Hand-over after the visit to the regional hospital group

They want a driverless low-lift pallet truck to move linen, infusions and stores between the central warehouse and the wards' goods lifts, because they can no longer staff the night runs. They buy by open tender. With our other customers, plan on 120 trucks a year.

**Work:** 1,000 kg at a load centre of 600 mm, on 1200 x 800 Euro pallets (EN 13698-1) entered from the short end. The two openings run from 72.5 to 300 mm off the pallet's middle and are 100 mm high. Lift 120 mm. Speed 1.3 m/s laden on the level. One ramp of 5 %, 6 m long. Two hours of laden driving between charges; it may top up at a station without staff.

**Building:** at most 2,000 mm long, 700 wide and 850 high with forks raised and covers shut. Turning radius up to 1.9 m. Own mass up to 350 kg, for the lifts. Lift sills have 30 mm gaps and 5 mm steps. Indoors, 5 to 35 °C, floors mopped wet.

**People:** visitors and beds share the corridors. ISO 3691-4 applies. It must stop from full speed within 1 m, hold on the ramp without power, and be stoppable by a bystander on either side however tall the load. Porters must be able to move it by hand control when the automatic mode fails.

**Tender terms:** the hospital's own fitters do repairs with ordinary tools, and wear parts must come from more than one source. The ceiling is 32,000 euro a truck, so our works cost has to stay under 17,000.

Our works machines, cuts and forms sheet, welds and paints. Regular suppliers cover castings, forgings, mouldings, extrusions, rubber, gears, printed parts, hydraulics and electronics.

The designer's answer:

**What the load asks**

I take 290 kg for the truck, so 1,290 kg rolls. At 2 % rolling resistance that needs 253 N on the level. The ramp adds 633 N, 886 N in all. Lifting moves the load and about 100 kg of frame: 1,100 x 9.81 = 10.8 kN.

The pallet sets the forks. At 165 wide and 560 over both, they lie from 115 to 280 mm off the middle, which leaves 20 mm at the outer edge of each opening. Their tops at 86 leave 14 mm of height.

**One driven wheel, and how the load gets off the floor**

Two driven wheels side by side could steer by speed difference, but they need two motors, two reducers, two brakes and two drives. One steered wheel at x = -255 turned to 90 degrees also pivots the truck about its load wheels, so the cost limit decides for one. From the load wheels to the nose's corner is √(1,638² + 210²) = 1,651 mm.

For lifting, a ram in each fork would be simplest. The forks are 45 mm deep with a 6 mm top, so 39 mm is left. The 11 kN found below takes a 34 mm piston at 12 MPa, or 44 outside with 5 mm walls. I put one ram upright in the head. A crank and two upper links, each 200 long, keep fork frame and chassis parallel, and a rod in each fork swings a rocker that presses the load wheels down. A self-locking screw jack would also hold the load, but 10.8 kN x 36 mm/s is 390 W, or 1.1 kW at 35 % efficiency. An 840 W hydraulic pack does it, its check valve holds the load, and its relief valve limits overload: 12 MPa on the 40 mm ram is 15.1 kN.

The rods push. Pulling rods could not buckle, but their lugs would hang 42 mm below a pivot 31 mm off the floor. With forks down each bogie carries about 3.75 kN, so a rod sees 3.75 x 119/40 = 11 kN. At 28 mm diameter and 984 mm between pins it buckles at about 65 kN. The eyes carry 11,000/(16 x 15) = 46 MPa, so their bushes are PTFE lined. The linkage's other pivots get wrapped bronze bushes.

One roller a fork would carry the load. Two in tandem, 90 mm apart, let one stand on firm floor while the other crosses a sill gap. Each 600 kg roller then sees about 200 kg.

**Forks and frame without tooling**

At 120 a year and 17,000 euro I want no casting patterns or moulds. The frames are S355 plate, laser cut and welded, with pivot bores reamed in line afterwards so that welding distortion does not reach the pins. The crank's side gaps take shim packs made up at assembly.

Each fork is a bent 6 mm channel with 40 x 8 bars welded inside its lower edges. Half the load as one force in mid-span, 4.9 kN x 1.129 m/4, is 1.38 kN m. On a modulus of 25.5 cm³ that is 54 MPa, and the rod's thrust adds about 20, against a yield point of 355.

The covers are bent sheet: steel where trolleys hit, 2 mm aluminium for the hood that people lift. A moulded hood would look smoother, but its tool would have to be paid off over a few hundred trucks.

**Drive and steering**

The wheel is 210 x 70, polyurethane on a turned rim. A frameless 750 W motor gives 2.4 N m at 3,000 rpm. Through a bought 25:1 hub reducer that is 1.32 m/s and 55 N m after losses, with 135 N m at peak. The level needs 253 x 0.105 = 27 N m and the ramp 93. The reducer brings its own bearings and oil seal and takes 10 kN radially, against about 5 kN on the wheel. The spring-applied brake of 6 N m gives 150 N m at the wheel, or 1,430 N, which holds 11 %. Two spring-loaded castors, 390 mm apart, steady the head on its one wheel.

Turning the wheel at standstill scrubs the tyre: 0.6 x 4.9 kN x 70/4 mm = 51 N m. A 200 W servo with 40:1 gearhead and a 4:1 spur train delivers 85. A pinion straight on the gear would put the servo 125 mm from the steering axis, in the battery's place. An idler moves it out to 205. The gears are hobbed from 42CrMo4. The idler's post sits in milled bores that fix both centre distances.

The spindle turns in a taper roller bearing below and a ball bearing above, with a seal underneath that keeps the grease in. Five leads run down its 32 mm bore and lie in one loose turn on a fixed pan, which takes ±110 degrees without a slip ring.

**Stacking the head under 850**

From the floor up come wheel, steering head, gear and lead pan to 378, then the battery from 388 to 550. The roof is at 617 and its stop button reaches 650. Hood and rear cover ride on the fork frame, so the lift adds 120. Fixed to the chassis, the rear panel would need open slots for the forks to rise in. The hood's skirt rises from 215 to 335, and the fixed guard behind it reaches 353, so no gap opens between them.

Driving laden takes 253 N x 1.3 m/s/0.75 = 440 W, and the electronics about 100. The 51.2 V, 36 Ah lithium iron phosphate battery holds 1.84 kWh, and 80 % of it lasts 2.7 hours. Lead-acid, half discharged and at 35 Wh/kg, would weigh about 84 kg instead of 18.5 and take the truck to 355 kg. Floor contacts under the nose charge it.

**People around it**

A safety scanner looks out under the guard. Nothing equal looks back past a pallet, so the safety controller holds the truck to 0.3 m/s forks first. That can still crush someone, so person detection across the load's width must be worked out for it. A sprung flap feels the pallet, and each fork tip has a light sensor. Two stop buttons sit on the rear slope and a third on the roof, where no load can hide it. A pendant plugs into the right post for porters, and a 24 V pack on a spare plug frees the brake of a dead truck. On the ramp it would then roll off, so the pack has a hold-to-run button, and the brake closes when it is let go.

**Building and mending it**

Chassis first, then steering head, drive unit and ram. The fork frame comes with its linkage already pinned and joins at the crank, links and ram. The equipment rack drops in as a unit, then battery, nose, guard, bumper, rear cover and hood. The hood opens 66 degrees on gas springs. Fork leads run in tubes, and the trunk leads have slack for the lift. The ram's barrel stays on the chassis, so its hose only follows a slight tilt. Rollers, bushes and bearings are catalogue sizes, and the pivot pins are held by roll pins or clips.

**Check against the brief**

- Payload 1,000 kg at 600: the sums cover ram, rods, forks and rollers; crank and frame are to be tested under load.
- Lift 120: missed by about 3 at the tips. The ram gives 120, but at the load wheels the rocker gives 10 + 119.4 x sin 64° = 117. With 123.4 between pins it would give 120.9, but in mid-lift it would press the load wheels 2.5 further down than the head rises, and the forks would not stay level. Crank, rod and rocker have to be worked out together, so that both ends rise alike all the way to 120.
- Pallet fit: met, but 20 mm a side asks for good docking, whose accuracy is still to be measured.
- Speed: met with a new tyre, 1.32 m/s; 2 mm of tread wear takes it just under 1.3, so the fitters then set the traction drive 2 % faster, to 3,060 rpm.
- Ramp: torque met, 93 of 135 N m. It is above the continuous 55, so heat and speed are to be tested.
- Stopping: on the level 1,430 N/1,290 kg gives 0.76 m before reaction time; the other 0.24 m allow scanner, controller, relays and brake 0.18 s together; to be tested. Down the ramp 797 N are left, and from full speed it would take 1.37 m. The tilt sensor on the deck notices the ramp only once the truck is on it, so the navigation computer slows it to 0.9 m/s before the edge, and the safety controller uses the sensor to hold it there: 0.9²/(2 x 0.62) = 0.65 m before reaction time, also to be tested. Missed if the computer overlooks the edge, since the first stop then still takes up to 1.37 m; a safe sign of the edge, ahead of the truck, has to be worked out. If the castors take 150 of the 500 kg at the head, the drive wheel needs a grip of 0.42, which a wet floor may not give. The castor brackets are slotted so that the castors can be set to take less. Wet grip must be measured and the top speed set by it; if 1.3 m/s fails, the drive wheel needs a grooved tyre with more wet grip, measured again, since the rollers leave no room for brakes.
- Holding on the ramp: met by the brake's torque; grip on a wet ramp is to be tested.
- Length: met, 1,819, and about 9 more in mid-lift. Width: met, 634 over the socket on the post. Height: met, 770 raised.
- Turning radius: met, 1.65 m.
- Mass: 290 kg is an estimate; to be weighed.
- Sills: the lowest rocker edge is 8 mm up with forks down, so a 5 mm step passes; to be tested with the gaps.
- Two hours' driving: 2.7 by calculation; to be tested, as is charging without staff.
- Temperature and wet floors: to be tested. ISO 3691-4: missed until the truck detects people forks first; the rest of it is to be tested.
- Stop controls: met, since the roof button is 315 mm in from either side, 650 to 770 up and ahead of any load. Hand control: the pendant itself is still to be chosen; missed if the navigation computer itself fails, since the pendant works through it; porters must then free the brake and push. How the pendant can command drives and pump directly, with its own controller, has to be worked out.
- Repairs with ordinary tools: met for load rollers stocked with their bearings pressed in. Pressed bushes, the pressed bearings of steering head and idler, and the bonded motor bearings and drive tyre would miss it, so the fitters get a draw bolt with sleeves for the bushes, and motor, tyred rim, steering head housing with its bearings and idler on its post as complete spares; with these it is met. The motor is changed with its leads, which are undone at the traction drive and the I/O board and drawn down the spindle. In a closed bore they could not pass the yoke leg, so a 14 mm slot joins its bore to the window above. The cable gland is 24 wide and is screwed out of the motor first. The slot leaves 136 mm of the leg's width, more than the 114 beside the window.
- Second sources: met for rollers, bushes and bearings; still to be found for the drive tyre, brake disc, charge contacts and castors. The hub reducer is my exception, since it ties the fitters to one type. Will the buyer accept that?
- Works cost: not costed, so the 17,000 euro aren't shown to hold; parts and hours have to be priced. One driven wheel, tool-free plate and sheet, and bought units serve it.

The model that follows has no person detection forks first, no safe sign of the ramp's edge, no direct control by the pendant and no linkage for the full lift. These four, the braking tests and the buyer's answer on the hub reducer hold up its release, and so do the other tests above, the weighing, the costing and the missing second sources.

design.py (build123d, millimetres) builds the pieces and their assembly, and ends with product, the parts list, where each made piece names the folder of its shop programs. Its other words: bodies: what moves as one, the first standing still; joins: how the copies of a body hold; joints: a tree, each at 0 in the pose drawn; stops: copies that meet at the end of a range; loops: pins that close a linkage; couples: gears, screws, belts and cables; rolls: how it runs on the floor; cables: drawn only; order: each copy with the way it comes from, and how far; show: about six seconds of the product at work; along: threaded on before the wire is fixed; bends: pressed aside as the other moves; carries: the load of its use; yearly: how many are made in a year; spec: the ratings, loads, sizes and flows of such a product; drives: what moves each axis; tools: tool points with their payload; unit: two parts of one bought reducer or screw. Part 1 of 5:

FILE: design.py
"""Autonomous low-lift pallet truck: 1000 kg, 120 mm lift, one steered drive wheel.

x runs from the nose to the fork tips, y across, z up; frame plates and covers keep that datum.
Copy 1 of a pair is on the left (-y)."""
from math import acos, asin, atan2, cos, degrees, dist, hypot, pi, radians, sin, sqrt, tan

from build123d import *


SIDES = (-1, 1)
SEAM = 0.3  # gap between the edges of a welded seam
EDGE = 0.3  # cut edges that a hand meets are broken so far, by brushing the flat blank; with edge=0 a piece is as the laser leaves it
BOND = 0.1  # glue line
PRESS, BUSH_FIT, SHRINK = 0.02, 0.04, 0.09  # interference of the small dowel, of bushes and the stop pin, and of the stator
SEAT, CUP_SEAT, SLIDE = 0.012, 0.04, 0.02  # interference of ball bearings and of the taper bearing's cup, and play of the rings that slide on their seats
RUN, SNUG = 0.06, 0.03  # play of a pin in its bush, and of a spigot or fixed pin in its hole
PITCH = {3: 0.5, 4: 0.7, 5: 0.8, 6: 1, 8: 1.25, 10: 1.5}
CLEAR = {3: 3.4, 4: 4.5, 5: 5.5, 6: 6.6, 8: 9, 10: 11}


def swung(centre, radius, angle):
    """The point at that radius and angle from centre."""
    return (centre[0] + radius * cos(radians(angle)), centre[1] + radius * sin(radians(angle)))


def ring_of(diameter, count, first=0):
    """Points on a pitch circle."""
    return [swung((0, 0), diameter / 2, first + 360 * k / count) for k in range(count)]


def grid(x, y, centre=(0, 0)):
    """The corners of a rectangle x by y."""
    return [(centre[0] + i * x / 2, centre[1] + j * y / 2) for i in SIDES for j in SIDES]


def paired(*points):
    """Each point and its twin across the centre line."""
    return [(x, side * y) for side in SIDES for x, y in points]


# Forks: they enter the openings of a Euro pallet (EN 13698-1), 72.5 to 300 off its middle and 100 high, with 20 to spare a side
FORK_SPAN, FORK_W, FORK_T, FORK_BEND = 560, 165, 6, 10
FORK_Y = (FORK_SPAN - FORK_W) / 2
FORK_TOP, FORK_UNDER, FORK_KEEL = 86, 41, 10
HEEL_X, BACK_X, PALLET_X, FORK_LENGTH = -80, 45, 65, 1150  # a pallet goes on as far as the flap
NOSE_R = FORK_W / 2 - FORK_T
NOSE_X = PALLET_X + FORK_LENGTH - FORK_T - NOSE_R
NOSE_LEG, NOSE_LOW, NOSE_RISE = 15, 44, 13
EYE_Z, EYE_PLATE_X, EYE_HOLE = 69, 1187, 14  # the fork-tip sensor's lens lies 2 behind the tip
LIP_X, LIP_LENGTH, LIP_W, LIP_T, HEEL_WEB = -68, 860, 40, 8, 102
CONDUIT_X, CONDUIT_LENGTH, CONDUIT_Y, CONDUIT_D = 70, 1020, 58, 10
LEAD_HOLE, LEAD_HOLE_D = (14, 30), 12

# Fork frame
BACK_T, BACK_HALF, BACK_TOP = 12, 270, 440
UPRIGHT_Y, UPRIGHT_X, UPRIGHT_SWELL = 252, -70, 10
TUBE, TUBE_WALL, TUBE_TOP = 60, 5, 470
PLATE_T, LUG_T, LUG_GAP = 12, 10, 16
JUNCTION, JUNCTION_PORTS = (120, 350), (45, 15, -15, -45)

# Lift linkage
LIFT, LINK_LENGTH, LEVER_T = 120, 200, 15
LINK_SLOPE = degrees(asin(LIFT / 2 / LINK_LENGTH))
CRANK_SHAFT, LINK_REAR = (-35, 127), (-48, 278)
CRANK_PIN, LINK_FRONT = swung(CRANK_SHAFT, LINK_LENGTH, 180 - LINK_SLOPE), swung(LINK_REAR, LINK_LENGTH, 180 - LINK_SLOPE)
CRANK_THROW, CRANK_ANGLE, ROCKER_THROW, ROCKER_ANGLE = 80, 234, 42, 108
ROCKER_PIN, BOGIE_PIN = (915, 31), (1034, 41)
ROD_HEEL, ROD_TIP = swung(CRANK_SHAFT, CRANK_THROW, CRANK_ANGLE), swung(ROCKER_PIN, ROCKER_THROW, ROCKER_ANGLE)
ROD_D, ROD_DROP, EYE_LENGTH, EYE_R, ROD_START, ROD_THREAD = 28, 8, 90, 13, 70, 46
ROD_REACH = sqrt((ROD_TIP[0] - ROD_HEEL[0]) ** 2 + (ROD_TIP[1] - ROD_HEEL[1]) ** 2 - ROD_DROP**2)
ROD_SLOPE = degrees(atan2(ROD_TIP[1] - ROD_HEEL[1], ROD_TIP[0] - ROD_HEEL[0]) - atan2(ROD_DROP, ROD_REACH))
ROD_LENGTH = round(ROD_REACH - EYE_LENGTH - ROD_START)
CLEVIS_SLOT, CLEVIS_LENGTH = 64, 96
PIN_D, PIN_THREAD, PIN_PITCH, PIN_HEAD, PIN_HEX = 20, 16, 1.5, 6, 27
LOCK_NUT_H = 8
BUSH_D, BUSH_LENGTH, EYE_BUSH_D = 23, 16, 18
SHAFT_D, SHAFT_BUSH_D, SHAFT_BUSH, CRANK_TUBE_D, CRANK_TUBE_BORE = 25, 28, 25, 45, 27
BUSH_FLANGE, SHAFT_FLANGE = (BUSH_D - PIN_D) / 2, (SHAFT_BUSH_D - SHAFT_D) / 2  # wrapped bushes to ISO 3547: the flange is as thick as the wall
BUSH_RIM, BUSH_BEND = 5, 1.5  # the flange's width from the bore, and the radius under it, for which each seat's mouth is chamfered
SIDE_PLAY, SHIM_PACK, LINK_SHIM = 0.5, 3, 1  # each of the crank's four shim packs is made up at assembly, from 0 to 6, to take up the welded frames' tolerance
PIVOT_D, PIVOT_SPIGOT, PIVOT_LENGTH, PIVOT_LOCK, LINK_PIN_D, LINK_HEAD, BOGIE_SHANK = 36, 32, 36, 6, 19.96, 3, 16
PIVOT_COLLAR_D, PIVOT_COLLAR = 30, 2 * PIVOT_LOCK
LINK_JOURNAL = LEVER_T + BUSH_FLANGE + 2 * (SHIM_PACK + SIDE_PLAY)  # an upper link is located by its front end only; its rear end floats 3.5 each way
LINK_SLOT = LEVER_T + BUSH_FLANGE + LINK_SHIM + 2 * SIDE_PLAY
CRANK_BOSS_Y = FORK_Y + LEVER_T / 2 + BUSH_FLANGE + SHIM_PACK + SIDE_PLAY
JOINT_D, JOINT_GRIP = 16, 36.5
CRANK_HALF, SHAFT_HALF, SHAFT_HOLE = UPRIGHT_Y - SIDE_PLAY - SHIM_PACK - SHAFT_FLANGE, UPRIGHT_Y + PLATE_T + 6, 6.2
FORK_BOSS = BUSH_LENGTH - BUSH_FLANGE - FORK_T
ROCKER_HUB_D, ROCKER_HALF, ROCKER_ARM_Y = 32, FORK_W / 2 - BUSH_LENGTH - SIDE_PLAY, 58
RAM_X, RAM_FOOT, RAM_HEAD = -95, 308, 555

# Load wheels
LOAD_D, LOAD_W, LOAD_HUB_D, TANDEM, AXLE_D = 82, 70, 64, 90, 19.97
WHEEL_SHIM, END_FLOAT, BOGIE_T, BOGIE_H, ROLL_PIN_D = 1.5, 1, 12, 36, 5  # the float takes up the plates' tolerance
BOGIE_Y = (LOAD_W + END_FLOAT + BOGIE_T) / 2 + WHEEL_SHIM
BOGIE_JOURNAL = ROCKER_ARM_Y + LEVER_T / 2 + BUSH_FLANGE + SIDE_PLAY - BOGIE_Y - BOGIE_T / 2

# Drive chassis
DECK_Z, DECK_TOP, DECK_WING = 270, 282, 260
SIDE_Y, INNER_LUG_Y, OUTER_LUG_Y = 219, DECK_WING - 2 * LUG_T - LINK_SLOT, DECK_WING - LUG_T
CRANK_SPIGOT, LUG_SPAN = SIDE_Y + PLATE_T - CRANK_BOSS_Y, DECK_WING - INNER_LUG_Y
BEAM_FRONT, BEAM_REAR, BEAM_LOW, BEAM_TOP, TONGUE_HALF = RAM_X - PLATE_T / 2, RAM_X + PLATE_T / 2, 205, 322, 100
BASE_Z, BASE_TOP, SWEEP_R = 43, 55, 165
CASTOR_X, CASTOR_Y, CASTOR_TOP, CASTOR_D, CASTOR_TRAIL, CASTOR_HOLES = -174, 195, 108, 75, 20, 42
CASTOR_BOLTS, BRACKET_T = [(-18, 170), (18, 170)], 6
LIFT_SWITCHES = {"down": (-129, 131), "up": (-129, 243)}  # the crank arm covers each for the last 6 mm of lift
LIFT_SWITCH_Y = FORK_Y + LEVER_T / 2 + 1.5
PILLAR_D, PILLAR_H, PILLAR_THREAD = 16, 74, 18
COVER_POSTS = paired((-530, 150), (-460, 215))
TAB_REACH, TAB_W, TAB_T = 27, 36, 8
HORN_AT, HORN_EARS = (-470, 140), 72
CHARGE_AT, CHARGE_HOLES = (-525, 0), 120
DECK_LEAD, DECK_LEAD_D = (-460, 135), 32
TRUNK_T, TRUNK_Y, TRUNK_X, TRUNK_TOP, TRUNK_SCREWS = 3, -190, -48, 407, [(-168, 306), (-146, 306)]
PRECHARGE_AT = (-345, 208)
TILT_AT, TILT_H = (-175, -201), 16

# Steering
STEER_X, STEER_RANGE = -255, 110
MODULE, PINION_TEETH, IDLER_TEETH, GEAR_TEETH, BACKLASH = 2.5, 20, 32, 80, 0.15
IDLER_X = STEER_X - MODULE * (GEAR_TEETH + IDLER_TEETH) / 2
SERVO_X = IDLER_X - MODULE * (IDLER_TEETH + PINION_TEETH) / 2
IDLER_FOOT, IDLER_HEAD, IDLER_SHIM, IDLER_THREAD = 20, 14, 2, 16  # the post's spigots fix both centre distances
SERVO_PLATE_T, SERVO_PILOT, SERVO_PCD, SERVO_SHAFT, SERVO_SINK = 8, 40, 54, 14, 11.2
KEYWAY_W, KEYWAY_TO = 5.06, SERVO_SHAFT / 2 + 2.3  # sliding fit to DIN 6885
SERVO_Z = DECK_TOP + PILLAR_H + SERVO_PLATE_T
SERVO_STACK = (0, 20, 65, 112, 169, 195, 216)  # flange, gearhead, adapter, motor, end shield, encoder
MOTOR_PLUG_R, MOTOR_PLUG_ANGLE, MOTOR_PLUG_Z = 42, 150, (116, 162)
STEER_PILLARS = paired((-476, 55), (-418, 58))
PINION_Z, PINION_W, IDLER_Z, IDLER_W, GEAR_Z, GEAR_W, GEAR_WEB, GEAR_HUB = 329, 24, 328, 26, 330, 22, 12, 3.5
HOUSING_Z, HOUSING_H, HOUSING_D, HOUSING_PCD = 256, 70, 116, 140
SPINDLE_D, SPINDLE_BORE, SPINDLE_PCD, SPINDLE_SPIGOT, SEAT_D = 60, 32, 46, 64, 95
SPINDLE_THREAD, DOWEL_DEPTH, SEAL_D, SEAL_W = 15, 12, 75, 8
TAPER_Z = HOUSING_Z + SEAL_W + 1
STOP_R, STOP_ANGLE, STOP_D, STOP_H, STOP_PIN_D, STOP_PIN_L = 75, 125, 20, 46, 12, 24  # they meet 3 degrees past the range
YOKE_Z, YOKE_T, YOKE_HALF, LEG_Y, LEG_T = 234, 15, 75, -52, 20
LEAD_PITCH, LEAD_DROP, LEAD_GUARD_L, LEAD_GUARD_Y, LEAD_GUARD_EARS = 5.5, 7.5, 50, -16, [(side * 26, -16) for side in SIDES]
TURN_Y, TURN_GUARD_X = -84, -342  # the drive unit's leads run in to their loose turn here
PAN_T, PAN_FRONT, PAN_REAR, PAN_HALF, PAN_RIM, PAN_HOLE = 3, -374, -148, 123, 378, 38  # the pan covers the gears and carries that turn
PAN_Z, PAN_PILLARS = DECK_TOP + PILLAR_H + PAN_T, paired((-308, 106), (-170, 85))

# Traction: places along the axle, from the wheel's middle
WHEEL_D, WHEEL_W, RIM_D, WEB_Y, WEB_T, HUB_D, HUB_PCD = 210, 70, 170, 14, 10, 120, 138
AXLE_Z = WHEEL_D / 2
REDUCTION, REDUCER_Y, REDUCER_PILOT, FLANGE_D, FLANGE_THREAD = 25, -14, 50, 152, 18
MOTOR_D, MOTOR_PCD, MOTOR_WALL_Y, MOTOR_END_Y = 116, 134, -30, -96
LEG_OUTSIDE, LEG_INSIDE = LEG_Y - LEG_T / 2, LEG_Y + LEG_T / 2
STATOR_D, STACK_Y, STACK, ROTOR_SEAT = 96, -74, 34, 22
SHIELD_Y, SHIELD_PCD, SHIELD_THREAD, BRAKE_Y, BRAKE_PCD, ENCODER_Y, ENCODER_PCD = -104, 106, 10, -132, 72, -144, 46
CAP_D, CAP_Y, CAP_FLANGE, GLAND_Y, GLAND_D = 96, -149, 4, -82, 20
SUN_D, SUN_KEY_Y, BRAKE_D, BRAKE_KEY_Y = 14, -6, 12, -116

# Guard and scanner
GUARD_T, GUARD_LOW, GUARD_TOP, GUARD_Y = 3, 195, 353, 275
GUARD_PLAN = [(-498, 229), (-350, GUARD_Y), (-97, GUARD_Y)]
GUARD_X, GUARD_Z = -193, 307
GUARD_HOLES = grid(84, 30, (0, GUARD_Z))
GUARD_FEET = [(-35, 246), (35, 246)]
SCANNER_X, SCANNER_TOP = -448, 245
SCANNER_HOLES, SCANNER_FEET = grid(56, 80), grid(50, 172)

# Bumper and nose cover
HALF, BUMPER_T = 315, 3
BUMPER_PLAN = [(-604, 210), (-541, 268), (-351, HALF), (-109, HALF)]
BELT_Z, LEDGE_Z, FLANK_Z, RISE_X, LEDGE_X, LEDGE_W = 88, 105, 161, (-462, -404), -586, 22
CAMERA_Y, CAMERA_Z, CAMERA_HOLES = 108, 72, [(-584, 80), (-584, 136)]
TABS = [(BUMPER_PLAN[0][0] + BUMPER_T + TAB_REACH, side * 178, 180) for side in SIDES]
TABS += [(-290, side * (HALF - BUMPER_T - TAB_REACH), side * 90) for side in SIDES]
COVER_T, POST_T = 2, 3
NOSE_COVER_Z = BASE_TOP + PILLAR_H + COVER_T
NOSE_COVER_PLAN, NOSE_COVER_FLARE = [(-549, 212), (-505, 236), (-414, 258)], 14

# Rear cover
TOP_Z, TOP_HALF, SHOULDER_Z = 617, 258, 560
POST_FRONT, POST_REAR, THROAT_X, KINK_Z = -77, 2, -48, (294, 374)
TOP_FRONT, TOP_REAR, BACK_HALF_Y, BACK_LOW, BACK_HIGH = -48, -32, 290, 102, 478
BACK_HOLES = [(side * 225, z) for side in SIDES for z in (115, 398)]
STOP_BUTTON, KEY_SWITCH, ANTENNA, BUTTON_HOLE, KEY_HOLE = (205, 560), (-292, 531), (120, 550), 22.3, 16.2  # holes to IEC 60947-5-1
STOP_BUTTONS = [(side * STOP_BUTTON[0], STOP_BUTTON[1]) for side in SIDES]
KEY_REACH = 42  # the key ends behind the pressed flap, clear of the load
RESET_BUTTON, RESET_DEPTH, PENDANT_SOCKET, SOCKET_DEPTH = (-34, 466), 28, (-34, 396), 20  # on the right post, clear of the load
LOCK_AT, LOCK_D, LOCK_FLATS, LOCK_DEPTH, LOCK_BARREL, LOCK_SQUARE = (-24, 322), 19, 16, 15, 13, 8  # the hood's lock, on the right post
HOOK_T, HOOK_REACH, HOOK_W, KEEPER_T = 3, 52, 12, 5  # the keeper pulls in line with the lock's axis, so it cannot turn the hook
LAP_SCREWS, RETURN_W, POST_BOLT = [(281, 370), (281, 392)], 44, (-42, 208)
POST_STRIP_Y, POST_STRIP_Z, POST_STRIP_LENGTH = 307, 482, 144
BUFFER, BUFFER_Y, BUFFER_Z, HOOD_SWITCH = 4, 300, 400, (296, 430)
POST_STAYS, POST_STAY = [(-58, 100), (-55, 350)], HALF - POST_T - BUFFER - UPRIGHT_Y - PLATE_T
FLAP_X, FLAP_Z, FLAP_HALF, FLAP_UP, FLAP_DOWN, FLAP_KNUCKLE = 53, 300, 270, 85, 170, 6
FLAP_TONGUE, FLAP_TONGUE_HALF = 200, 110  # between the forks it reaches 30 below the deck of a lifted pallet
FLAP_LEAN, FLAP_HINGE_Y, FLAP_SWITCH_Z, FLAP_BUFFER_Y = 7, 170, 220, 40
FLAP_STOP, FLAP_STOPS = FLAP_X + FLAP_KNUCKLE, [(side * 70, 125) for side in SIDES]  # a pallet presses the flap upright, on two studs level with its deck
FLAP_SWITCH_X = FLAP_STOP - 3  # it trips when the pallet is 12 from the stop
FLAP_STUD = FLAP_STOP - BACK_X + COVER_T
FLAP_FIXED, FLAP_MOVING = [(-22, -22), (22, -22)], [(-8, -24), (8, -24)]

# Hood, shut
HINGE, HOOD_OPEN = (-59, 606), 66
HOOD_FRONT, FRONT_HALF, SKIRT_Z, CHIN_X, CHIN_Z, BROW_Z = -536, 197, 215, -513, 247, 538
CROWN_X, CROWN_Z, CREASE_X, HOOD_REAR = -499, 598, -294, POST_FRONT - BUFFER
HOOD_TOP_REAR = TOP_FRONT - 5  # the roof's edge dips under the rear panel as it opens, so the seam never takes a finger
CORNER_X, CHEEK_TAPER, SPACER_T = -500, 14.3, 8
CHEEK_EDGE, CHEEK_PEAK = [(-327, SKIRT_Z), (-478, 322), (-476, 496)], (-490, 540)
LAMP_Z, LIGHT_Y, LIGHT_Z, LIGHT_LENGTH = 508, 234, 455, 110
RIB_Y, RIB_T, HINGE_LUG_Y, HINGE_LUG_T, HINGE_D, HINGE_HEAD = 204, 5, 228, 8, 10, 8
BOSS_D, BOSS_LENGTH, HINGE_BORE = 16, HINGE_LUG_Y - RIB_Y - RIB_T - 1, HINGE_D + 0.05
STAY_FOOT, STAY_HEAD, STAY_STROKE = (-112, 588), (-330, 545), 60  # shut, the springs lie nearly in line with the hinge
CLIP_X, CLIP_Z = -283, (250, 480)
ROOF_BUTTON_X, ROOF_LEAD_Y, ROOF_CLIP_X = -365, -105, (-270, -130)  # a stop button in reach from the nose and both sides, whatever the load

# Equipment rack
RACK_T, PANEL_Y, PANEL_FRONT, PANEL_REAR = 4, 150, -435, -128
FRAME_TOP, FRAME_LOW, FRAME_FRONT, FRAME_REAR, FRAME_HALF = 575, 519, -402, -80, 180
PANEL_FEET, FRAME_SCREWS = paired((-385, 170), (-325, 170), (-137, 170)), paired((-380, 164), (-150, 164))
CLINCH_D, DRIVER_HOLE = 8.7, 14
TRAY_Z, TRAY_FRONT, TRAY_REAR, TRAY_SCREWS = 388, -398, -134, [(-368, 365), (-160, 365)]
BATTERY_X, BATTERY_L, BATTERY_W, BATTERY_H, STRAP_SCREW_Z = -266, 246, 280, 162, 532
STRAP_W, PAD_T, PAD_GAP = 40, 6, 4  # the strap squeezes its foam by a third
RAIL_X, RAIL_LENGTH, RAIL_Z, RAIL_HOLES = -283, 300, (392, 487), (-125, 0, 125)  # rails 35 x 7.5 to EN 60715
MODULE_H, MODULE_DEPTH, TERMINAL_H, TERMINAL_DEPTH, TERMINAL_STEP = 100, 64, 50, 50, 11  # 20 lie between the rows, to tilt a module off
TERMINAL_WAYS, TERMINAL_PITCH, END_PLATE_W, BRACKET_W, RAIL_GAP = 13, 5.2, 2.2, 9.5, 0.2
SAFETY_W, RELAY_W, COMPUTER_W, ROUTER_W, CONVERTER_W, SAFETY_IO_W = 26, 13, 66, 32, 40, 64


def in_a_row(*widths):
    """The middles of devices that stand side by side, centred on a rail."""
    start = RAIL_X - (sum(widths) + RAIL_GAP * (len(widths) - 1)) / 2
    return [start + sum(widths[:k]) + k * RAIL_GAP + width / 2 for k, width in enumerate(widths)]


# End brackets hold each row at both ends; two more keep an air gap on each side of the converter
LOWER_ROW = in_a_row(BRACKET_W, SAFETY_W, RELAY_W, RELAY_W, COMPUTER_W, ROUTER_W, BRACKET_W, CONVERTER_W, BRACKET_W, SAFETY_IO_W, BRACKET_W)
UPPER_ROW = in_a_row(BRACKET_W, *[TERMINAL_WAYS * TERMINAL_PITCH] * 4, END_PLATE_W, BRACKET_W)
SAFETY_X, *RELAY_X, COMPUTER_X, ROUTER_X = LOWER_ROW[1:6]
CONVERTER_X, SAFETY_IO_X = LOWER_ROW[7], LOWER_ROW[9]
*TERMINAL_X, END_PLATE_X = UPPER_ROW[1:-1]
END_BRACKETS = [(LOWER_ROW[k], 0) for k in (0, 6, 8, 10)] + [(UPPER_ROW[k], 1) for k in (0, -1)]
TRACTION_DRIVE, DRIVE_EARS = (-92, 452), 88
BOARD_AT, BOARD_L, BOARD_W, BOARD_T, BOARD_LIFT = (78, 452), 120, 96, 1.6, 10 - RACK_T
BOARD_HOLES = grid(BOARD_L - 10, BOARD_W - 10)
BOARD_PLUGS = {"brake": (28, -41), "feed": (14, -41), "safe": (0, -41), "pump": (-13, -41), "valve": (-28, -41), "horn": (-43, -41), "down": (-54, -14), "up": (-54, 6),
               "drive": (-32, 42), "bus": (6, 42), "supply": (22, 40), "lamps": (31, 16), "release": (32, -10)}
POWER_Z, STEER_DRIVE_X, CONTACTOR_X, FUSE_X, POWER_EARS = 352, -405, (-336, -286), -244, 72
BRANCH_X, BRANCH_Z, BRANCH_W, BRANCH_DEPTH, PRECHARGE_H = -182, 390, 36, 26, 18
PACK_X, PACK_Z, PACK_BLOCK, PACK_HOLES = -245, 464, 94, [(0, -30), (0, 30)]
WINDOW_X, WINDOW_Z, WINDOW_L, WINDOW_H, WINDOW_R = -182, 319, 64, 50, 10


# ---------------------------------------------------------------- sketch and feature helpers


def outline(*points, mode=Mode.ADD):
    """Draws a polygon in the open sketch; a third number rounds that corner."""
    corners = [p[:2] for p in points]
    turning = sum(a[0] * b[1] - a[1] * b[0] for a, b in zip(corners, corners[1:] + corners[:1]))
    face = Face(Wire.make_polygon(corners if turning > 0 else corners[::-1]))
    for x, y, *radius in points:
        if radius:
            face = face.fillet_2d(radius[0], [face.vertices().sort_by_distance((x, y, 0))[0]])
    add(face, mode=mode)


def mirrored(*points):
    """An outline from its half on the +y side."""
    return [*points, *[(p[0], -p[1], *p[2:]) for p in points[::-1]]]


def profile(*points):
    """Draws the half section of a round piece as (radius, z); a third number chamfers that corner."""
    corners = []
    for k, (r, z, *size) in enumerate(points):
        here = Vector(r, z)
        ways = [(Vector(points[(k + step) % len(points)][:2]) - here).normalized() for step in (-1, 1)]
        corners += [tuple(here + way * size[0])[:2] for way in ways] if size else [(r, z)]
    outline(*corners)


def holes(d, *points):
    with Locations(*points):
        Circle(d / 2, mode=Mode.SUBTRACT)


def window(x0, x1, y0, y1, radius):
    with Locations(((x0 + x1) / 2, (y0 + y1) / 2)):
        RectangleRounded(x1 - x0, y1 - y0, radius, mode=Mode.SUBTRACT)


def lever(a, radius_a, b, radius_b):
    """Draws two round ends and the tangents between them."""
    way = degrees(atan2(b[1] - a[1], b[0] - a[0]))
    spread = degrees(acos((radius_a - radius_b) / hypot(b[0] - a[0], b[1] - a[1])))
    p, q = [swung(a, radius_a, way + s * spread) for s in SIDES], [swung(b, radius_b, way + s * spread) for s in SIDES]
    edges = [Edge.make_line(p[0], q[0]), Edge.make_three_point_arc(q[0], swung(b, radius_b, way), q[1]),
             Edge.make_line(q[1], p[1]), Edge.make_three_point_arc(p[1], swung(a, radius_a, way + 180), p[0])]
    add(Face(Wire(edges)))


def facing(point, way, across=None):
    """A place at point whose z points along way."""
    return Location(Plane(point, x_dir=across, z_dir=way))


def drill(d, way, *points, length=16):
    """Holes along way, centred on the points."""
    with Locations(*[facing(p, way) for p in points]):
        Cylinder(d / 2, length, mode=Mode.SUBTRACT)


def blind(d, depth, way, *points, core=None):
    """Blind holes from the points along way: tapped to depth and drilled three pitches on, or plain if core is 0."""
    core, more = (d, 0) if core == 0 else (round(d - PITCH[d] + 0.001, 1), 3 * PITCH[d])
    steps = [(0, 0, 0), (d / 2, 0, 0), (d / 2, 0, depth)] + [(core / 2, 0, depth), (core / 2, 0, depth + more)] * bool(more)
    tool = Solid.revolve(Face(Wire.make_polygon([*steps, (0, 0, depth + more + core / 2 / tan(radians(59)))])), 360, Axis.Z)
    add([tool.moved(facing(p, way)) for p in points], mode=Mode.SUBTRACT)


def block(x0, x1, y0, y1, z0, z1, mode=Mode.ADD):
    with Locations((x0, y0, z0)):
        Box(x1 - x0, y1 - y0, z1 - z0, align=Align.MIN, mode=mode)


def rod(d, z0, z1, at=(0, 0), mode=Mode.ADD):
    with Locations((*at, (z0 + z1) / 2)):
        Cylinder(d / 2, z1 - z0, mode=mode)


def inset(line, distance):
    """An open run of plan points, moved to its right by distance."""
    points = [Vector(p) for p in line]
    rights = [(b - a).normalized().cross(Vector(0, 0, 1)) for a, b in zip(points, points[1:])]
    pairs = zip(rights[:1] + rights, rights + rights[-1:])
    return [tuple(p + (a + b) * (distance / (1 + a.dot(b))))[:2] for p, (a, b) in zip(points, pairs)]


def y_at(line, x):
    """Where a run of plan points crosses x."""
    (x0, y0), (x1, y1) = next(((a, b) for a, b in zip(line, line[1:]) if x <= b[0]), line[-2:])
    return y0 + (y1 - y0) * (x - x0) / (x1 - x0)


def flipped(facet):
    """The same facet on the other side."""
    return [(x, -y, z) for x, y, z in facet]


def across(*points):
    """A facet that spans the centre line, from its corners on the +y side."""
    return [*points, *flipped(points[::-1])]


def break_edges(edges, edge):
    """Chamfers cut edges of the open part."""
    if edge:
        chamfer(edges, edge)


def folded(t, facets, bends, beside=(), radius=None, seam=SEAM, edge=0):
    """A bent sheet of thickness t. facets: the corners of each flat on the sheet's outer side, the first one
    anticlockwise seen from outside; bends: the pairs of facets that a bend joins, each starting from one named before.
    Other edges that meet, also those of the facets of neighbours (beside), are set back for a seam. Free edges are broken by edge; seams are drawn square."""
    radius = radius or t
    corners = {name: [Vector(p) for p in points] for name, points in facets.items()}
    corners.update({k: [Vector(p) for p in points] for k, points in enumerate(beside)})
    sides = lambda name: list(zip(corners[name], corners[name][1:] + corners[name][:1]))
    normal = lambda name: sum((p.cross(q) for p, q in sides(name)), Vector()).normalized()

    def meeting(a, b):
        """The sides of two facets that lie on one line, and whether they run the same way."""
        for i, (p, q) in enumerate(sides(a)):
            way = (q - p).normalized()
            for j, (r, s) in enumerate(sides(b)):
                low, high = sorted(((r - p).dot(way), (s - p).dot(way)))
                if max((r - p).cross(way).length, (s - p).cross(way).length) < 0.01 and min(high, (q - p).length) - max(low, 0) > 1:
                    return i, j, (s - r).dot(way) > 0

    for a, b in bends:
        if meeting(a, b)[2]:
            corners[b].reverse()
    flats, solids = {}, []
    for a in facets:
        back = [0] * len(corners[a])
        for b in corners:
            if b != a and (met := meeting(a, b)):
                (p, q), other = sides(a)[met[0]], normal(b) * (-1 if met[2] else 1)
                half, outward = tan(radians(normal(a).get_angle(other)) / 2), normal(a).cross(other).dot(q - p) > 0
                back[met[0]] = (radius + t * outward) * half if (a, b) in bends or (b, a) in bends else t * half * outward + seam
        inward = [normal(a).cross(q - p).normalized() for p, q in sides(a)]
        flats[a] = []
        for k, p in enumerate(corners[a]):
            u, v, c = inward[k - 1], inward[k], inward[k - 1].dot(inward[k])
            flats[a].append(p + (u * (back[k - 1] - c * back[k]) + v * (back[k] - c * back[k - 1])) / (1 - c * c))
        flat = Solid.extrude(Face(Wire.make_polygon(flats[a])), normal(a) * -t)
        free = [(flats[a][k] + flats[a][(k + 1) % len(back)]) / 2 for k in range(len(back)) if not back[k]]
        rims = [flat.edges().sort_by_distance(middle - normal(a) * depth)[0] for middle in free for depth in (0, t) if edge]
        solids.append(flat.chamfer(edge, None, rims) if rims else flat)
    for a, b in bends:
        i, j, _ = meeting(a, b)
        start, end, n = flats[a][i], flats[a][(i + 1) % len(flats[a])], normal(a)
        way = (end - start).normalized()
        low, high = [(flats[b][k % len(flats[b])] - start).dot(way) for k in (j + 1, j)]
        p, q = start + way * max(low, 0), start + way * min(high, (end - start).length)
        axis = Axis(p - n * (radius + t), way) if n.cross(normal(b)).dot(way) > 0 else Axis(p + n * radius, -way)
        solids.append(Solid.revolve(Face(Wire.make_polygon([p, q, q - n * t, p - n * t])), n.get_angle(normal(b)), axis))
    return solids[0].fuse(*solids[1:])


def teeth(count):
    """Draws an involute spur gear, 20 degrees, with a tooth on +x."""
    pitch = MODULE * count / 2
    base, tip, root = pitch * cos(radians(20)), pitch + MODULE, pitch - 1.25 * MODULE
    involute = lambda r: tan(acos(base / r)) - acos(base / r)
    half = lambda r: degrees((pi * MODULE / 2 - BACKLASH) / 2 / pitch + involute(pitch) - involute(max(r, base)))
    radii = [max(base, root) + (tip - max(base, root)) * (k / 5) ** 1.5 for k in range(6)]
    at, step, edges = lambda r, angle: swung((0, 0), r, angle), 360 / count, []
    for angle in (k * step for k in range(count)):
        for s in SIDES:
            edges.append(Edge.make_spline([Vector(at(r, angle + s * half(r))) for r in radii]))
            edges += [Edge.make_line(at(root, angle + s * half(root)), at(base, angle + s * half(root)))] * (root < base)
        edges.append(Edge.make_three_point_arc(at(tip, angle - half(tip)), at(tip, angle), at(tip, angle + half(tip))))
        edges.append(Edge.make_three_point_arc(at(root, angle + half(root)), at(root, angle + step / 2), at(root, angle + step - half(root))))
    face = Face(Wire.combine(edges)[0])
    add(face if face.normal_at().Z > 0 else -face)


# ---------------------------------------------------------------- drive chassis

STOP_POSTS = [swung((STEER_X, 0), STOP_R, 180 + side * STOP_ANGLE) for side in SIDES]
HOUSING_HOLES = ring_of(HOUSING_PCD, 6, 30)
shifted = lambda points, x, y=0: [(p[0] + x, p[1] + y) for p in points]
ears_along_x = lambda x, y, span: [(x + side * span / 2, y) for side in SIDES]


def make_deck():
    with BuildPart() as part:
        with BuildSketch():
            outline(*mirrored((-490, 215, 15), (-350, DECK_WING, 40), (-135, DECK_WING, 8), (-135, SIDE_Y + PLATE_T, 6), (BEAM_FRONT, SIDE_Y + PLATE_T),
                              (BEAM_FRONT, TONGUE_HALF), (-66, TONGUE_HALF, 15)))
            holes(HOUSING_D + 0.05, (STEER_X, 0))
            holes(IDLER_FOOT, (IDLER_X, 0))
            holes(CLEAR[8], *shifted(HOUSING_HOLES, STEER_X))
            holes(CLEAR[6], *shifted(SCANNER_FEET, SCANNER_X), *PANEL_FEET)
            holes(8, *paired(*shifted(GUARD_FEET, GUARD_X)))
            holes(4, *ears_along_x(*PRECHARGE_AT, POWER_EARS), *ears_along_x(*TILT_AT, POWER_EARS))
            holes(DECK_LEAD_D, *paired(DECK_LEAD))
        extrude(amount=PLATE_T)
    return part.part


def make_side_plate():
    with BuildPart() as part:
        with BuildSketch(Plane.XZ):
            outline((-405, BASE_TOP), (-270, BASE_TOP), (-270, 75, 6), (-362, 100, 15), (-362, 215, 20), (-258, 215, 20), (-258, 156, 15), (-226, 124, 15),
                    (-142, 124), (-138, 116, 2), (-113, 116, 10), (-113, 190, 30), (BEAM_REAR, 245, 30), (BEAM_REAR, DECK_Z), (-405, DECK_Z))
            holes(PIVOT_SPIGOT + SEAM, CRANK_PIN)
            holes(10, *shifted(CASTOR_BOLTS, CASTOR_X))
            holes(12, *LIFT_SWITCHES.values())
        extrude(amount=PLATE_T / 2, both=True)
    return part.part


def make_cross_beam():  # runs under the ram, rises over the crank arms and stands on both side plates
    end, cheek = SIDE_Y + PLATE_T, TONGUE_HALF + SEAM
    with BuildPart() as part:
        with BuildSketch(Plane.YZ):
            half = [(80, BEAM_LOW, 60), (180, DECK_Z, 30), (end, DECK_Z), (end, DECK_TOP + 8), (200, BEAM_TOP, 15), (135, BEAM_TOP, 20), (cheek, DECK_TOP + 4), (cheek, DECK_Z)]
            outline(*half, *[(-p[0], *p[1:]) for p in half[::-1]])
            holes(5, *TRUNK_SCREWS)
        extrude(amount=PLATE_T / 2, both=True)
    return part.part


def make_trunk_bracket():  # the leads to the fork frame are tied to it
    low = DECK_TOP + 12
    facets = {"foot": [(BEAM_REAR, y, z) for y, z in ((TRUNK_Y, low), (TRUNK_Y, BEAM_TOP), (TRUNK_Y + 56, BEAM_TOP), (TRUNK_Y + 56, low))],
              "leg": [(x, TRUNK_Y, z) for x, z in ((BEAM_REAR, low), (TRUNK_X, low), (TRUNK_X, TRUNK_TOP - 12), (TRUNK_X - 12, TRUNK_TOP), (BEAM_REAR, TRUNK_TOP))]}
    with BuildPart() as part:
        add(folded(TRUNK_T, facets, [("foot", "leg")]))
        drill(CLEAR[5], (1, 0, 0), *[(BEAM_REAR, y, z) for y, z in TRUNK_SCREWS])
        drill(5, (0, 1, 0), *[(x, TRUNK_Y, z) for x, z in grid(16, 20, (TRUNK_X - 16, BEAM_TOP))])  # cable ties
    return part.part


def make_base_plate(edge=EDGE):
    with BuildPart() as part:
        with BuildSketch():
            outline(*mirrored((-597, 203, 8), (-535, 258, 20), (-351, 302, 20), (-255, 302, 8)))
            holes(2 * SWEEP_R, (STEER_X, 0))
            holes(CLEAR[8], *COVER_POSTS, *[tab[:2] for tab in TABS])
            holes(CLEAR[4], *CAMERA_HOLES)
            holes(5, *ears_along_x(*HORN_AT, HORN_EARS))
            holes(6, *[(CHARGE_AT[0], side * CHARGE_HOLES / 2) for side in SIDES])
            holes(20, CHARGE_AT)
            holes(DRIVER_HOLE, *[foot for foot in PANEL_FEET if foot[0] < STEER_X])  # a driver's way to the rack's screws
        extrude(amount=BASE_TOP - BASE_Z)
        break_edges([rim for rim in part.edges().filter_by(Plane.XY) if not rim.is_closed or rim.radius > DRIVER_HOLE], edge)
    return part.part


def make_link_lug():  # each pair is welded on with a spacer between
    rise = LINK_FRONT[1] - DECK_TOP
    with BuildPart() as part:
        with BuildSketch(Plane.XZ):
            outline((-45, 0), (45, 0), (45, 8), (15, rise + 22, 16), (-15, rise + 22, 16), (-45, 8))
            holes(PIN_D, (0, rise))
        extrude(amount=LUG_T / 2, both=True)
    return part.part


def make_ram_lug():
    rise = RAM_FOOT - DECK_TOP
    with BuildPart() as part:
        with BuildSketch(Plane.XZ):
            outline((-24, 0), (24, 0), (18, rise + 19, 16), (-18, rise + 19, 16))
            holes(JOINT_D, (0, rise))
        extrude(amount=LUG_T / 2, both=True)
    return part.part


def make_stop_post():
    with BuildPart() as part:
        rod(STOP_D, 0, STOP_H)
    return part.part


def make_pillar():
    with BuildPart() as part:
        with BuildSketch(Plane.XZ):
            profile((0, 0), (PILLAR_D / 2, 0, 0.5), (PILLAR_D / 2, PILLAR_H, 0.5), (0, PILLAR_H))
        revolve(axis=Axis.Z)
        blind(8, PILLAR_THREAD, (0, 0, -1), (0, 0, PILLAR_H))
    return part.part


def make_castor_bracket():
    out, top, half = SIDE_Y + PLATE_T + BRACKET_T, 188, 30
    with BuildPart() as part:
        add(folded(BRACKET_T, {"leg": [(half, out, CASTOR_TOP), (-half, out, CASTOR_TOP), (-half, out, top), (half, out, top)],
                       "foot": [(half, out, CASTOR_TOP), (-half, out, CASTOR_TOP), (-half, CASTOR_Y - 32, CASTOR_TOP), (half, CASTOR_Y - 32, CASTOR_TOP)]},
                   [("leg", "foot")], radius=FORK_BEND))
        drill(CLEAR[6], (0, 0, 1), *[(x, y, CASTOR_TOP) for x, y in grid(CASTOR_HOLES, CASTOR_HOLES, (0, CASTOR_Y))])
        with BuildSketch(Plane.XZ.offset(-out)):  # slots set the castor's preload
            with Locations(*CASTOR_BOLTS):
                SlotOverall(19, CLEAR[10], rotation=90)
        extrude(amount=BRACKET_T, mode=Mode.SUBTRACT)
    return part.part


def make_guard_bracket():
    t, half, out = BRACKET_T, 56, GUARD_Y - GUARD_T
    low = DECK_Z - t
    with BuildPart() as part:
        add(folded(t, {"leg": [(half, out, low), (-half, out, low), (-half, out, 336), (half, out, 336)],
                       "foot": [(half, out, low), (-half, out, low), (-half, out - 39, low), (half, out - 39, low)]}, [("leg", "foot")]))
        drill(6, (0, 1, 0), *[(x, out, z) for x, z in GUARD_HOLES])
        drill(CLEAR[8], (0, 0, 1), *[(x, y, low) for x, y in GUARD_FEET])
    return part.part


def wall(a, b, low, high):
    """An upright facet from plan point a to b."""
    return [(*a, low), (*b, low), (*b, high), (*a, high)]


def make_guard(edge=EDGE):
    corner, knee, end = GUARD_PLAN
    facets = {"front": wall(corner, (corner[0], -corner[1]), GUARD_LOW, GUARD_TOP)}
    facets |= {"flare": wall(corner, knee, GUARD_LOW, GUARD_TOP), "side": wall(knee, end, GUARD_LOW, GUARD_TOP)}
    facets |= {"left flare": flipped(facets["flare"]), "left side": flipped(facets["side"])}
    with BuildPart() as part:
        add(folded(GUARD_T, facets, [("front", "flare"), ("flare", "side"), ("front", "left flare"), ("left flare", "left side")], edge=edge))
        drill(CLEAR[6], (0, 1, 0), *[(GUARD_X + x, side * GUARD_Y, z) for side in SIDES for x, z in GUARD_HOLES])
        drill(4, (0, 1, 0), *[(GUARD_X, side * GUARD_Y, GUARD_HOLES[1][1]) for side in SIDES])
        with BuildSketch(Plane.YZ.offset(corner[0])):  # shows the scanner's display
            with Locations((0, GUARD_LOW)):
                RectangleRounded(88, 52, 4)
        extrude(amount=GUARD_T, mode=Mode.SUBTRACT)
        break_edges([rim for rim in part.edges(Select.LAST).filter_by(Plane.YZ) if rim.center().Z > GUARD_LOW + GUARD_T], edge)
    return part.part


def make_scanner_bracket():
    t, half = 3, 40
    run = [(-100, DECK_Z - t), (-64, DECK_Z - t), (-64, SCANNER_TOP), (64, SCANNER_TOP), (64, DECK_Z - t), (100, DECK_Z - t)]
    facets = {f"flat {k}": [(-half, *a), (-half, *b), (half, *b), (half, *a)] for k, (a, b) in enumerate(zip(run, run[1:]))}
    with BuildPart() as part:
        add(folded(t, facets, [(f"flat {k}", f"flat {k + 1}") for k in range(4)]))
        drill(CLEAR[5], (0, 0, 1), *[(x, y, SCANNER_TOP) for x, y in SCANNER_HOLES])
        drill(CLEAR[6], (0, 0, 1), *[(x, y, DECK_Z) for x, y in SCANNER_FEET])
    return part.part


def make_bumper(edge=EDGE):
    nose, corner, knee, end = BUMPER_PLAN
    on = lambda x, z: (x, y_at(BUMPER_PLAN, x), z)
    facets = {"front": wall(nose, (nose[0], -nose[1]), 50, BELT_Z),
              "corner": [(*nose, 50), (*corner, 48), (*corner, LEDGE_Z), on(LEDGE_X, LEDGE_Z), (*nose, BELT_Z)],
              "flare": [(*corner, 48), (*knee, 29), (*knee, FLANK_Z), on(RISE_X[1], FLANK_Z), on(RISE_X[0], LEDGE_Z), (*corner, LEDGE_Z)],
              "flank": [(*knee, 29), on(-253, 29), (*end, 44), (*end, FLANK_Z), (*knee, FLANK_Z)]}
    facets |= {f"left {name}": flipped(facets[name]) for name in ("corner", "flare", "flank")}
    bends = [("front", "corner"), ("corner", "flare"), ("flare", "flank"), ("front", "left corner"), ("left corner", "left flare"), ("left flare", "left flank")]
    with BuildPart() as part:
        add(folded(BUMPER_T, facets, bends, edge=edge))
        with BuildSketch(Plane.YZ.offset(nose[0])):
            with Locations((CAMERA_Y, CAMERA_Z)):
                RectangleRounded(76, 20, 2)
        extrude(amount=BUMPER_T, mode=Mode.SUBTRACT)
        break_edges(part.edges(Select.LAST).filter_by(Plane.YZ), edge)
    return part.part


def make_bumper_cap(edge=EDGE):
    outer, inner = inset(BUMPER_PLAN, BUMPER_T), inset(BUMPER_PLAN, LEDGE_W)
    skirt = inset([(NOSE_COVER_PLAN[0][0], 0), *NOSE_COVER_PLAN], 1 - NOSE_COVER_FLARE)
    rim, lip = lambda x, z: (x, y_at(outer, x), z), lambda x, z: (x, y_at(inner, x), z)
    nose, end, (foot, crest) = BUMPER_PLAN[0][0], BUMPER_PLAN[-1][0], RISE_X
    relieved = lambda k, z: [rim(outer[k][0] + side * BUMPER_T, z) for side in SIDES]  # clears the inside of the bumper's bend
    arm = [rim(LEDGE_X, LEDGE_Z), *relieved(1, LEDGE_Z), rim(foot, LEDGE_Z), (foot, y_at(skirt[1:], foot), LEDGE_Z), (*skirt[2], LEDGE_Z), (*skirt[1], LEDGE_Z)]
    facets = {"ledge": across(*arm)[::-1],
              "chamfer": across(rim(LEDGE_X, LEDGE_Z), rim(nose + 2, BELT_Z + 2.5)),
              "rise": [rim(foot, LEDGE_Z), rim(crest, FLANK_Z), lip(crest, FLANK_Z), lip(foot, LEDGE_Z)],
              "flank": [rim(crest, FLANK_Z), *relieved(2, FLANK_Z), rim(end, FLANK_Z), lip(end, FLANK_Z), lip(inner[2][0], FLANK_Z), lip(crest, FLANK_Z)]}
    facets |= {f"left {name}": flipped(facets[name]) for name in ("rise", "flank")}
    with BuildPart() as part:
        add(folded(BUMPER_T, facets, [("ledge", "chamfer"), ("ledge", "rise"), ("rise", "flank"), ("ledge", "left rise"), ("left rise", "left flank")], edge=edge))
    return part.part


def make_bumper_tab():
    with BuildPart() as part:
        with BuildSketch():
            outline(*mirrored((-14, TAB_W / 2, 8), (TAB_REACH, TAB_W / 2)))
            holes(8, (0, 0))
        extrude(amount=TAB_T)
    return part.part


def make_nose_cover(edge=EDGE):
    top = [(x, -y) for x, y in NOSE_COVER_PLAN[::-1]] + NOSE_COVER_PLAN
    foot = inset(top, -NOSE_COVER_FLARE)
    facets = {"top": [(*p, NOSE_COVER_Z) for p in top[::-1]]}
    facets |= {f"skirt {k}": [(*top[k], NOSE_COVER_Z), (*top[k + 1], NOSE_COVER_Z), (*foot[k + 1], LEDGE_Z - 5), (*foot[k], LEDGE_Z - 5)] for k in range(5)}
    with BuildPart() as part:
        add(folded(COVER_T, facets, [("top", f"skirt {k}") for k in range(5)], seam=0.5, edge=edge))
    return part.part


def make_scanner_collar():
    plan = [(-416, -70), (-480, -70), (-508, -36), (-508, 36), (-480, 70), (-416, 70)]
    low, lip, wing, lean = NOSE_COVER_Z + 0.7, 20, 40, 0.35
    ring = lambda rise: [(*p, low + rise) for p in inset(plan, lean * rise)]
    facets = {f"flat {k}": [ring(0)[k + 1], ring(0)[k], ring(lip)[k], ring(lip)[k + 1]] for k in (2, 1, 3)}
    facets["flat 4"] = [ring(0)[4], ring(0)[5], ring(wing)[5], (-426, *ring(wing)[5][1:]), (-440, *ring(lip)[5][1:]), ring(lip)[4]]
    facets["flat 0"] = flipped(facets["flat 4"])
    with BuildPart() as part:
        add(folded(COVER_T, facets, [("flat 2", "flat 1"), ("flat 1", "flat 0"), ("flat 2", "flat 3"), ("flat 3", "flat 4")]))
    return part.part


# ---------------------------------------------------------------- steering

SPINDLE_HOLES, SPINDLE_DOWEL = ring_of(SPINDLE_PCD, 6, 30), (SPINDLE_PCD / 2, 0)
SPINDLE_H = GEAR_Z - YOKE_Z
REDUCER_HOLES, MOTOR_HOLES = ring_of(MOTOR_PCD, 6), ring_of(MOTOR_PCD, 2, 30)
TAPER_W, TOP_BEARING_W = 23, 18  # bearings 32012 and 6012


def make_bearing_housing():
    flange, seat, cup_seat, cup = DECK_Z - HOUSING_Z, (SEAT_D - SEAT) / 2, (SEAT_D - CUP_SEAT) / 2, TAPER_Z + TAPER_W - HOUSING_Z
    with BuildPart() as part:
        with BuildSketch(Plane.XZ):
            profile((cup_seat, 0, 1), (80, 0, 1), (80, flange, 0.5), (HOUSING_D / 2, flange), (HOUSING_D / 2, HOUSING_H, 1), (seat, HOUSING_H, 1),
                    (seat, HOUSING_H - TOP_BEARING_W), (43, HOUSING_H - TOP_BEARING_W), (43, cup), (cup_seat, cup))
        revolve(axis=Axis.Z)
        drill(8, (0, 0, 1), *[(x, y, flange / 2) for x, y in HOUSING_HOLES])
    return part.part

def make_spindle():  # the load turns with it, so both inner rings slide on; the seal runs on its collar
    collar, journal = TAPER_Z - YOKE_Z, (SPINDLE_D - SLIDE) / 2
    with BuildPart() as part:
        with BuildSketch(Plane.XZ):
            profile((SPINDLE_BORE / 2, 0, 3), (SPINDLE_SPIGOT / 2, 0, 1), (SPINDLE_SPIGOT / 2, YOKE_T), (SEAL_D / 2, YOKE_T), (SEAL_D / 2, collar, 1), (journal, collar),
                    (journal, SPINDLE_H, 1), (SPINDLE_BORE / 2, SPINDLE_H, 1))
        revolve(axis=Axis.Z)
        blind(6, SPINDLE_THREAD, (0, 0, -1), *[(x, y, SPINDLE_H) for x, y in SPINDLE_HOLES])
        blind(6 - PRESS, DOWEL_DEPTH, (0, 0, -1), (*SPINDLE_DOWEL, SPINDLE_H), core=0)
    return part.part


def make_yoke_plate():
    with BuildPart() as part:
        with BuildSketch():
            outline((-YOKE_HALF - 8, -72, 8), (YOKE_HALF + 8, -72, 8), (YOKE_HALF + 8, -25, 30), (35, 55, 30), (-35, 55, 30), (-YOKE_HALF - 8, -25, 30))
            holes(SPINDLE_SPIGOT + 0.4, (0, 0))
            holes(4, *shifted(LEAD_GUARD_EARS, 0, LEAD_GUARD_Y))
        extrude(amount=YOKE_T)
    return part.part


def make_yoke_leg():
    top = YOKE_Z - AXLE_Z
    with BuildPart() as part:
        with BuildSketch():
            Circle(82)
            outline((-YOKE_HALF, 0), (YOKE_HALF, 0), (YOKE_HALF, top), (-YOKE_HALF, top))
            window(-18, 18, top - 36, top + 20, 10)  # way for the motor's leads
            window(-7, 7, 50, top - 30, 2)  # lets them through the leg when the motor is changed
            holes(MOTOR_D + 0.05, (0, 0))
            holes(CLEAR[8], *REDUCER_HOLES, *[(x, -y) for x, y in MOTOR_HOLES])
        extrude(amount=LEG_T)
    return part.part


def make_lead_guard():  # holds the drive unit's five leads side by side: on the lead pan, and over the tyre
    inner, floor, wall, ear = 2.5 * LEAD_PITCH + 1, -LEAD_DROP - 2.5, 3, 4.5
    with BuildPart() as part:
        with BuildSketch(Plane.XZ):
            half = [(inner, floor, 1), (inner, 0), (32, 0), (32, -ear), (inner + wall, -ear, 1.5), (inner + wall, floor - wall, 3)]
            outline(*half, *[(-p[0], *p[1:]) for p in half[::-1]])
        extrude(amount=LEAD_GUARD_L / 2, both=True)
        drill(CLEAR[4], (0, 0, 1), *[(x, y, 0) for x, y in LEAD_GUARD_EARS])
        drill(4, (1, 0, 0), (0, -8, floor / 2), length=2 * (inner + wall + 0.1))  # cable tie
    return part.part


def make_lead_pan():  # its rim is open where the leads run in
    low, relief = PAN_Z - PAN_T, 3 * PAN_T
    side = wall((PAN_FRONT + relief, PAN_HALF), (PAN_REAR - relief, PAN_HALF), low, PAN_RIM)
    facets = {"floor": across((PAN_FRONT, PAN_HALF, low), (PAN_REAR, PAN_HALF, low)), "side": side, "left side": flipped(side),
              "rear": wall((PAN_REAR, PAN_HALF - relief), (PAN_REAR, relief - PAN_HALF), low, PAN_RIM),
              "front": wall((PAN_FRONT, PAN_HALF - relief), (PAN_FRONT, TURN_Y + 38), low, PAN_RIM)}
    with BuildPart() as part:
        add(folded(PAN_T, facets, [("floor", name) for name in ("side", "left side", "rear", "front")]))
        drill(PAN_HOLE, (0, 0, 1), (STEER_X, 0, PAN_Z))
        drill(CLEAR[8], (0, 0, 1), *[(x, y, PAN_Z) for x, y in PAN_PILLARS])
        drill(4, (0, 0, 1), *[(TURN_GUARD_X + y, TURN_Y + x, PAN_Z) for x, y in LEAD_GUARD_EARS])
    return part.part


def make_steering_gear():
    with BuildPart() as part:
        with BuildSketch():
            teeth(GEAR_TEETH)
        extrude(amount=GEAR_W)
        rod(72, -GEAR_HUB, 0)
        with BuildSketch(Plane.XZ):
            profile((0, -GEAR_HUB), (SPINDLE_D / 2 + 0.5, -GEAR_HUB), (SPINDLE_D / 2, 0.5 - GEAR_HUB), (SPINDLE_D / 2, 0), (SPINDLE_BORE / 2, 0),
                    (SPINDLE_BORE / 2, GEAR_WEB, 2), (86, GEAR_WEB), (86, GEAR_W), (0, GEAR_W))
        revolve(axis=Axis.Z, mode=Mode.SUBTRACT)
        drill(CLEAR[6], (0, 0, 1), *[(x, y, GEAR_WEB / 2) for x, y in SPINDLE_HOLES], length=GEAR_WEB)
        drill(6.02, (0, 0, 1), (*SPINDLE_DOWEL, GEAR_WEB / 2), length=GEAR_WEB)
        drill(STOP_PIN_D - BUSH_FIT, (0, 0, 1), (-STOP_R, 0, GEAR_WEB / 2), length=GEAR_WEB)
    return part.part


def make_idler():
    seat = (42 - SEAT) / 2
    with BuildPart() as part:
        with BuildSketch():
            teeth(IDLER_TEETH)
        extrude(amount=IDLER_W)
        with BuildSketch(Plane.XZ):
            profile((0, 0), (seat + 0.5, 0), (seat, 0.5), (seat, 12), (18.5, 12), (18.5, IDLER_W - 12), (seat, IDLER_W - 12), (seat, IDLER_W - 0.5), (seat + 0.5, IDLER_W), (0, IDLER_W))
        revolve(axis=Axis.Z, mode=Mode.SUBTRACT)
    return part.part


def make_pinion():
    with BuildPart() as part:
        with BuildSketch():
            teeth(PINION_TEETH)
            holes(SERVO_SHAFT + 0.02, (0, 0))
            outline(*mirrored((0, KEYWAY_W / 2), (KEYWAY_TO, KEYWAY_W / 2)), mode=Mode.SUBTRACT)
        extrude(amount=PINION_W)
    return part.part


def make_idler_post():
    shoulder, journal, top = IDLER_Z - DECK_TOP, (20 + SEAT) / 2, PILLAR_H + SERVO_PLATE_T - 1
    foot, head = (IDLER_FOOT - SNUG) / 2, (IDLER_HEAD - SNUG) / 2
    with BuildPart() as part:
        with BuildSketch(Plane.XZ):
            profile((0, 1 - PLATE_T), (foot, 1 - PLATE_T, 1), (foot, 0), (13, 0, 0.5), (13, shoulder, 0.5), (journal, shoulder), (journal, PILLAR_H, 0.5),
                    (head, PILLAR_H), (head, top, 0.8), (0, top))
        revolve(axis=Axis.Z)
        blind(6, IDLER_THREAD, (0, 0, -1), (0, 0, top))
    return part.part


def make_servo_plate():
    with BuildPart() as part:
        with BuildSketch():
            outline(*mirrored((-31, 72, 12), (58, 72, 12), (82, 20, 12)))
            holes(SERVO_PILOT + SNUG, (0, 0))
            holes(IDLER_HEAD, (IDLER_X - SERVO_X, 0))
            holes(CLEAR[8], *shifted(STEER_PILLARS, -SERVO_X))
        extrude(amount=SERVO_PLATE_T)
        with Locations(*[facing((x, y, 0), (0, 0, -1)) for x, y in ring_of(SERVO_PCD, 4, 45)]):
            CounterSinkHole(CLEAR[5] / 2, SERVO_SINK / 2, SERVO_PLATE_T, 90)
    return part.part


# ---------------------------------------------------------------- traction: z is the axle

SHIELD_HOLES, BRAKE_HOLES = ring_of(SHIELD_PCD, 4, 45), ring_of(BRAKE_PCD, 3, 90)
CAP_HOLES = ring_of(SHIELD_PCD, 4)
MOTOR_SEAT, WAVE_GAP = 35.03 / 2, 1  # both outer rings slide in and are bonded, so the bearings keep their play; the rear one finds its place on a wave spring
REAR_BEARING_Y = SHIELD_Y + 4


def make_motor_housing():  # its flange lies between leg and reducer, whose screws are driven from outside the leg
    r, seat = MOTOR_D / 2, (STATOR_D - SHRINK) / 2
    with BuildPart() as part:
        with BuildSketch(Plane.XZ):
            profile((seat, MOTOR_END_Y, 0.5), (r, MOTOR_END_Y, 1), (r, LEG_INSIDE), (FLANGE_D / 2, LEG_INSIDE, 0.5), (FLANGE_D / 2, REDUCER_Y, 0.5),
                    (REDUCER_PILOT / 2 + 0.02, REDUCER_Y, 0.5), (REDUCER_PILOT / 2 + 0.02, REDUCER_Y - 4), (15, REDUCER_Y - 4), (15, MOTOR_WALL_Y + 10),
                    (MOTOR_SEAT, MOTOR_WALL_Y + 10), (MOTOR_SEAT, MOTOR_WALL_Y, 0.5), (46, MOTOR_WALL_Y), (46, STACK_Y + STACK), (seat, STACK_Y + STACK))
        revolve(axis=Axis.Z)
        drill(CLEAR[8], (0, 0, 1), *[(x, y, (LEG_INSIDE + REDUCER_Y) / 2) for x, y in REDUCER_HOLES], length=REDUCER_Y - LEG_INSIDE)
        blind(8, FLANGE_THREAD, (0, 0, 1), *[(x, y, LEG_INSIDE) for x, y in MOTOR_HOLES])
        blind(5, SHIELD_THREAD, (0, 0, 1), *[(x, y, MOTOR_END_Y) for x, y in SHIELD_HOLES])
        drill(GLAND_D, (0, 1, 0), (0, 5 - r, GLAND_Y))
    return part.part


def keyway(d, width, depth, length, z):
    """A keyway to DIN 6885 on the +x side of a shaft."""
    with BuildSketch(Plane((d / 2 - depth, 0, z), x_dir=(0, 0, 1), z_dir=(1, 0, 0))) as slot:
        SlotOverall(length, width)
    return slot.sketch


def make_rotor_shaft():
    journal, seat = (17 + SEAT) / 2, ROTOR_SEAT / 2
    with BuildPart() as part:
        with BuildSketch(Plane.XZ):
            profile((0, ENCODER_Y + 2), (4, ENCODER_Y + 2, 0.5), (4, BRAKE_Y + 2), (BRAKE_D / 2, BRAKE_Y + 2, 0.5), (BRAKE_D / 2, REAR_BEARING_Y - 2),
                    (journal, REAR_BEARING_Y - 2, 0.8), (journal, REAR_BEARING_Y + 10), (seat, REAR_BEARING_Y + 10, 0.5), (seat, STACK_Y + STACK),
                    (14, STACK_Y + STACK), (14, MOTOR_WALL_Y - 4), (seat, MOTOR_WALL_Y - 4), (seat, MOTOR_WALL_Y), (journal, MOTOR_WALL_Y),
                    (journal, MOTOR_WALL_Y + 12, 0.8), (SUN_D / 2, MOTOR_WALL_Y + 12), (SUN_D / 2, 6, 0.8), (0, 6))
        revolve(axis=Axis.Z)
        extrude(keyway(SUN_D, 5, 3, 16, SUN_KEY_Y), amount=5, mode=Mode.SUBTRACT)
        extrude(keyway(BRAKE_D, 4, 2.5, 14, BRAKE_KEY_Y), amount=5, mode=Mode.SUBTRACT)
    return part.part
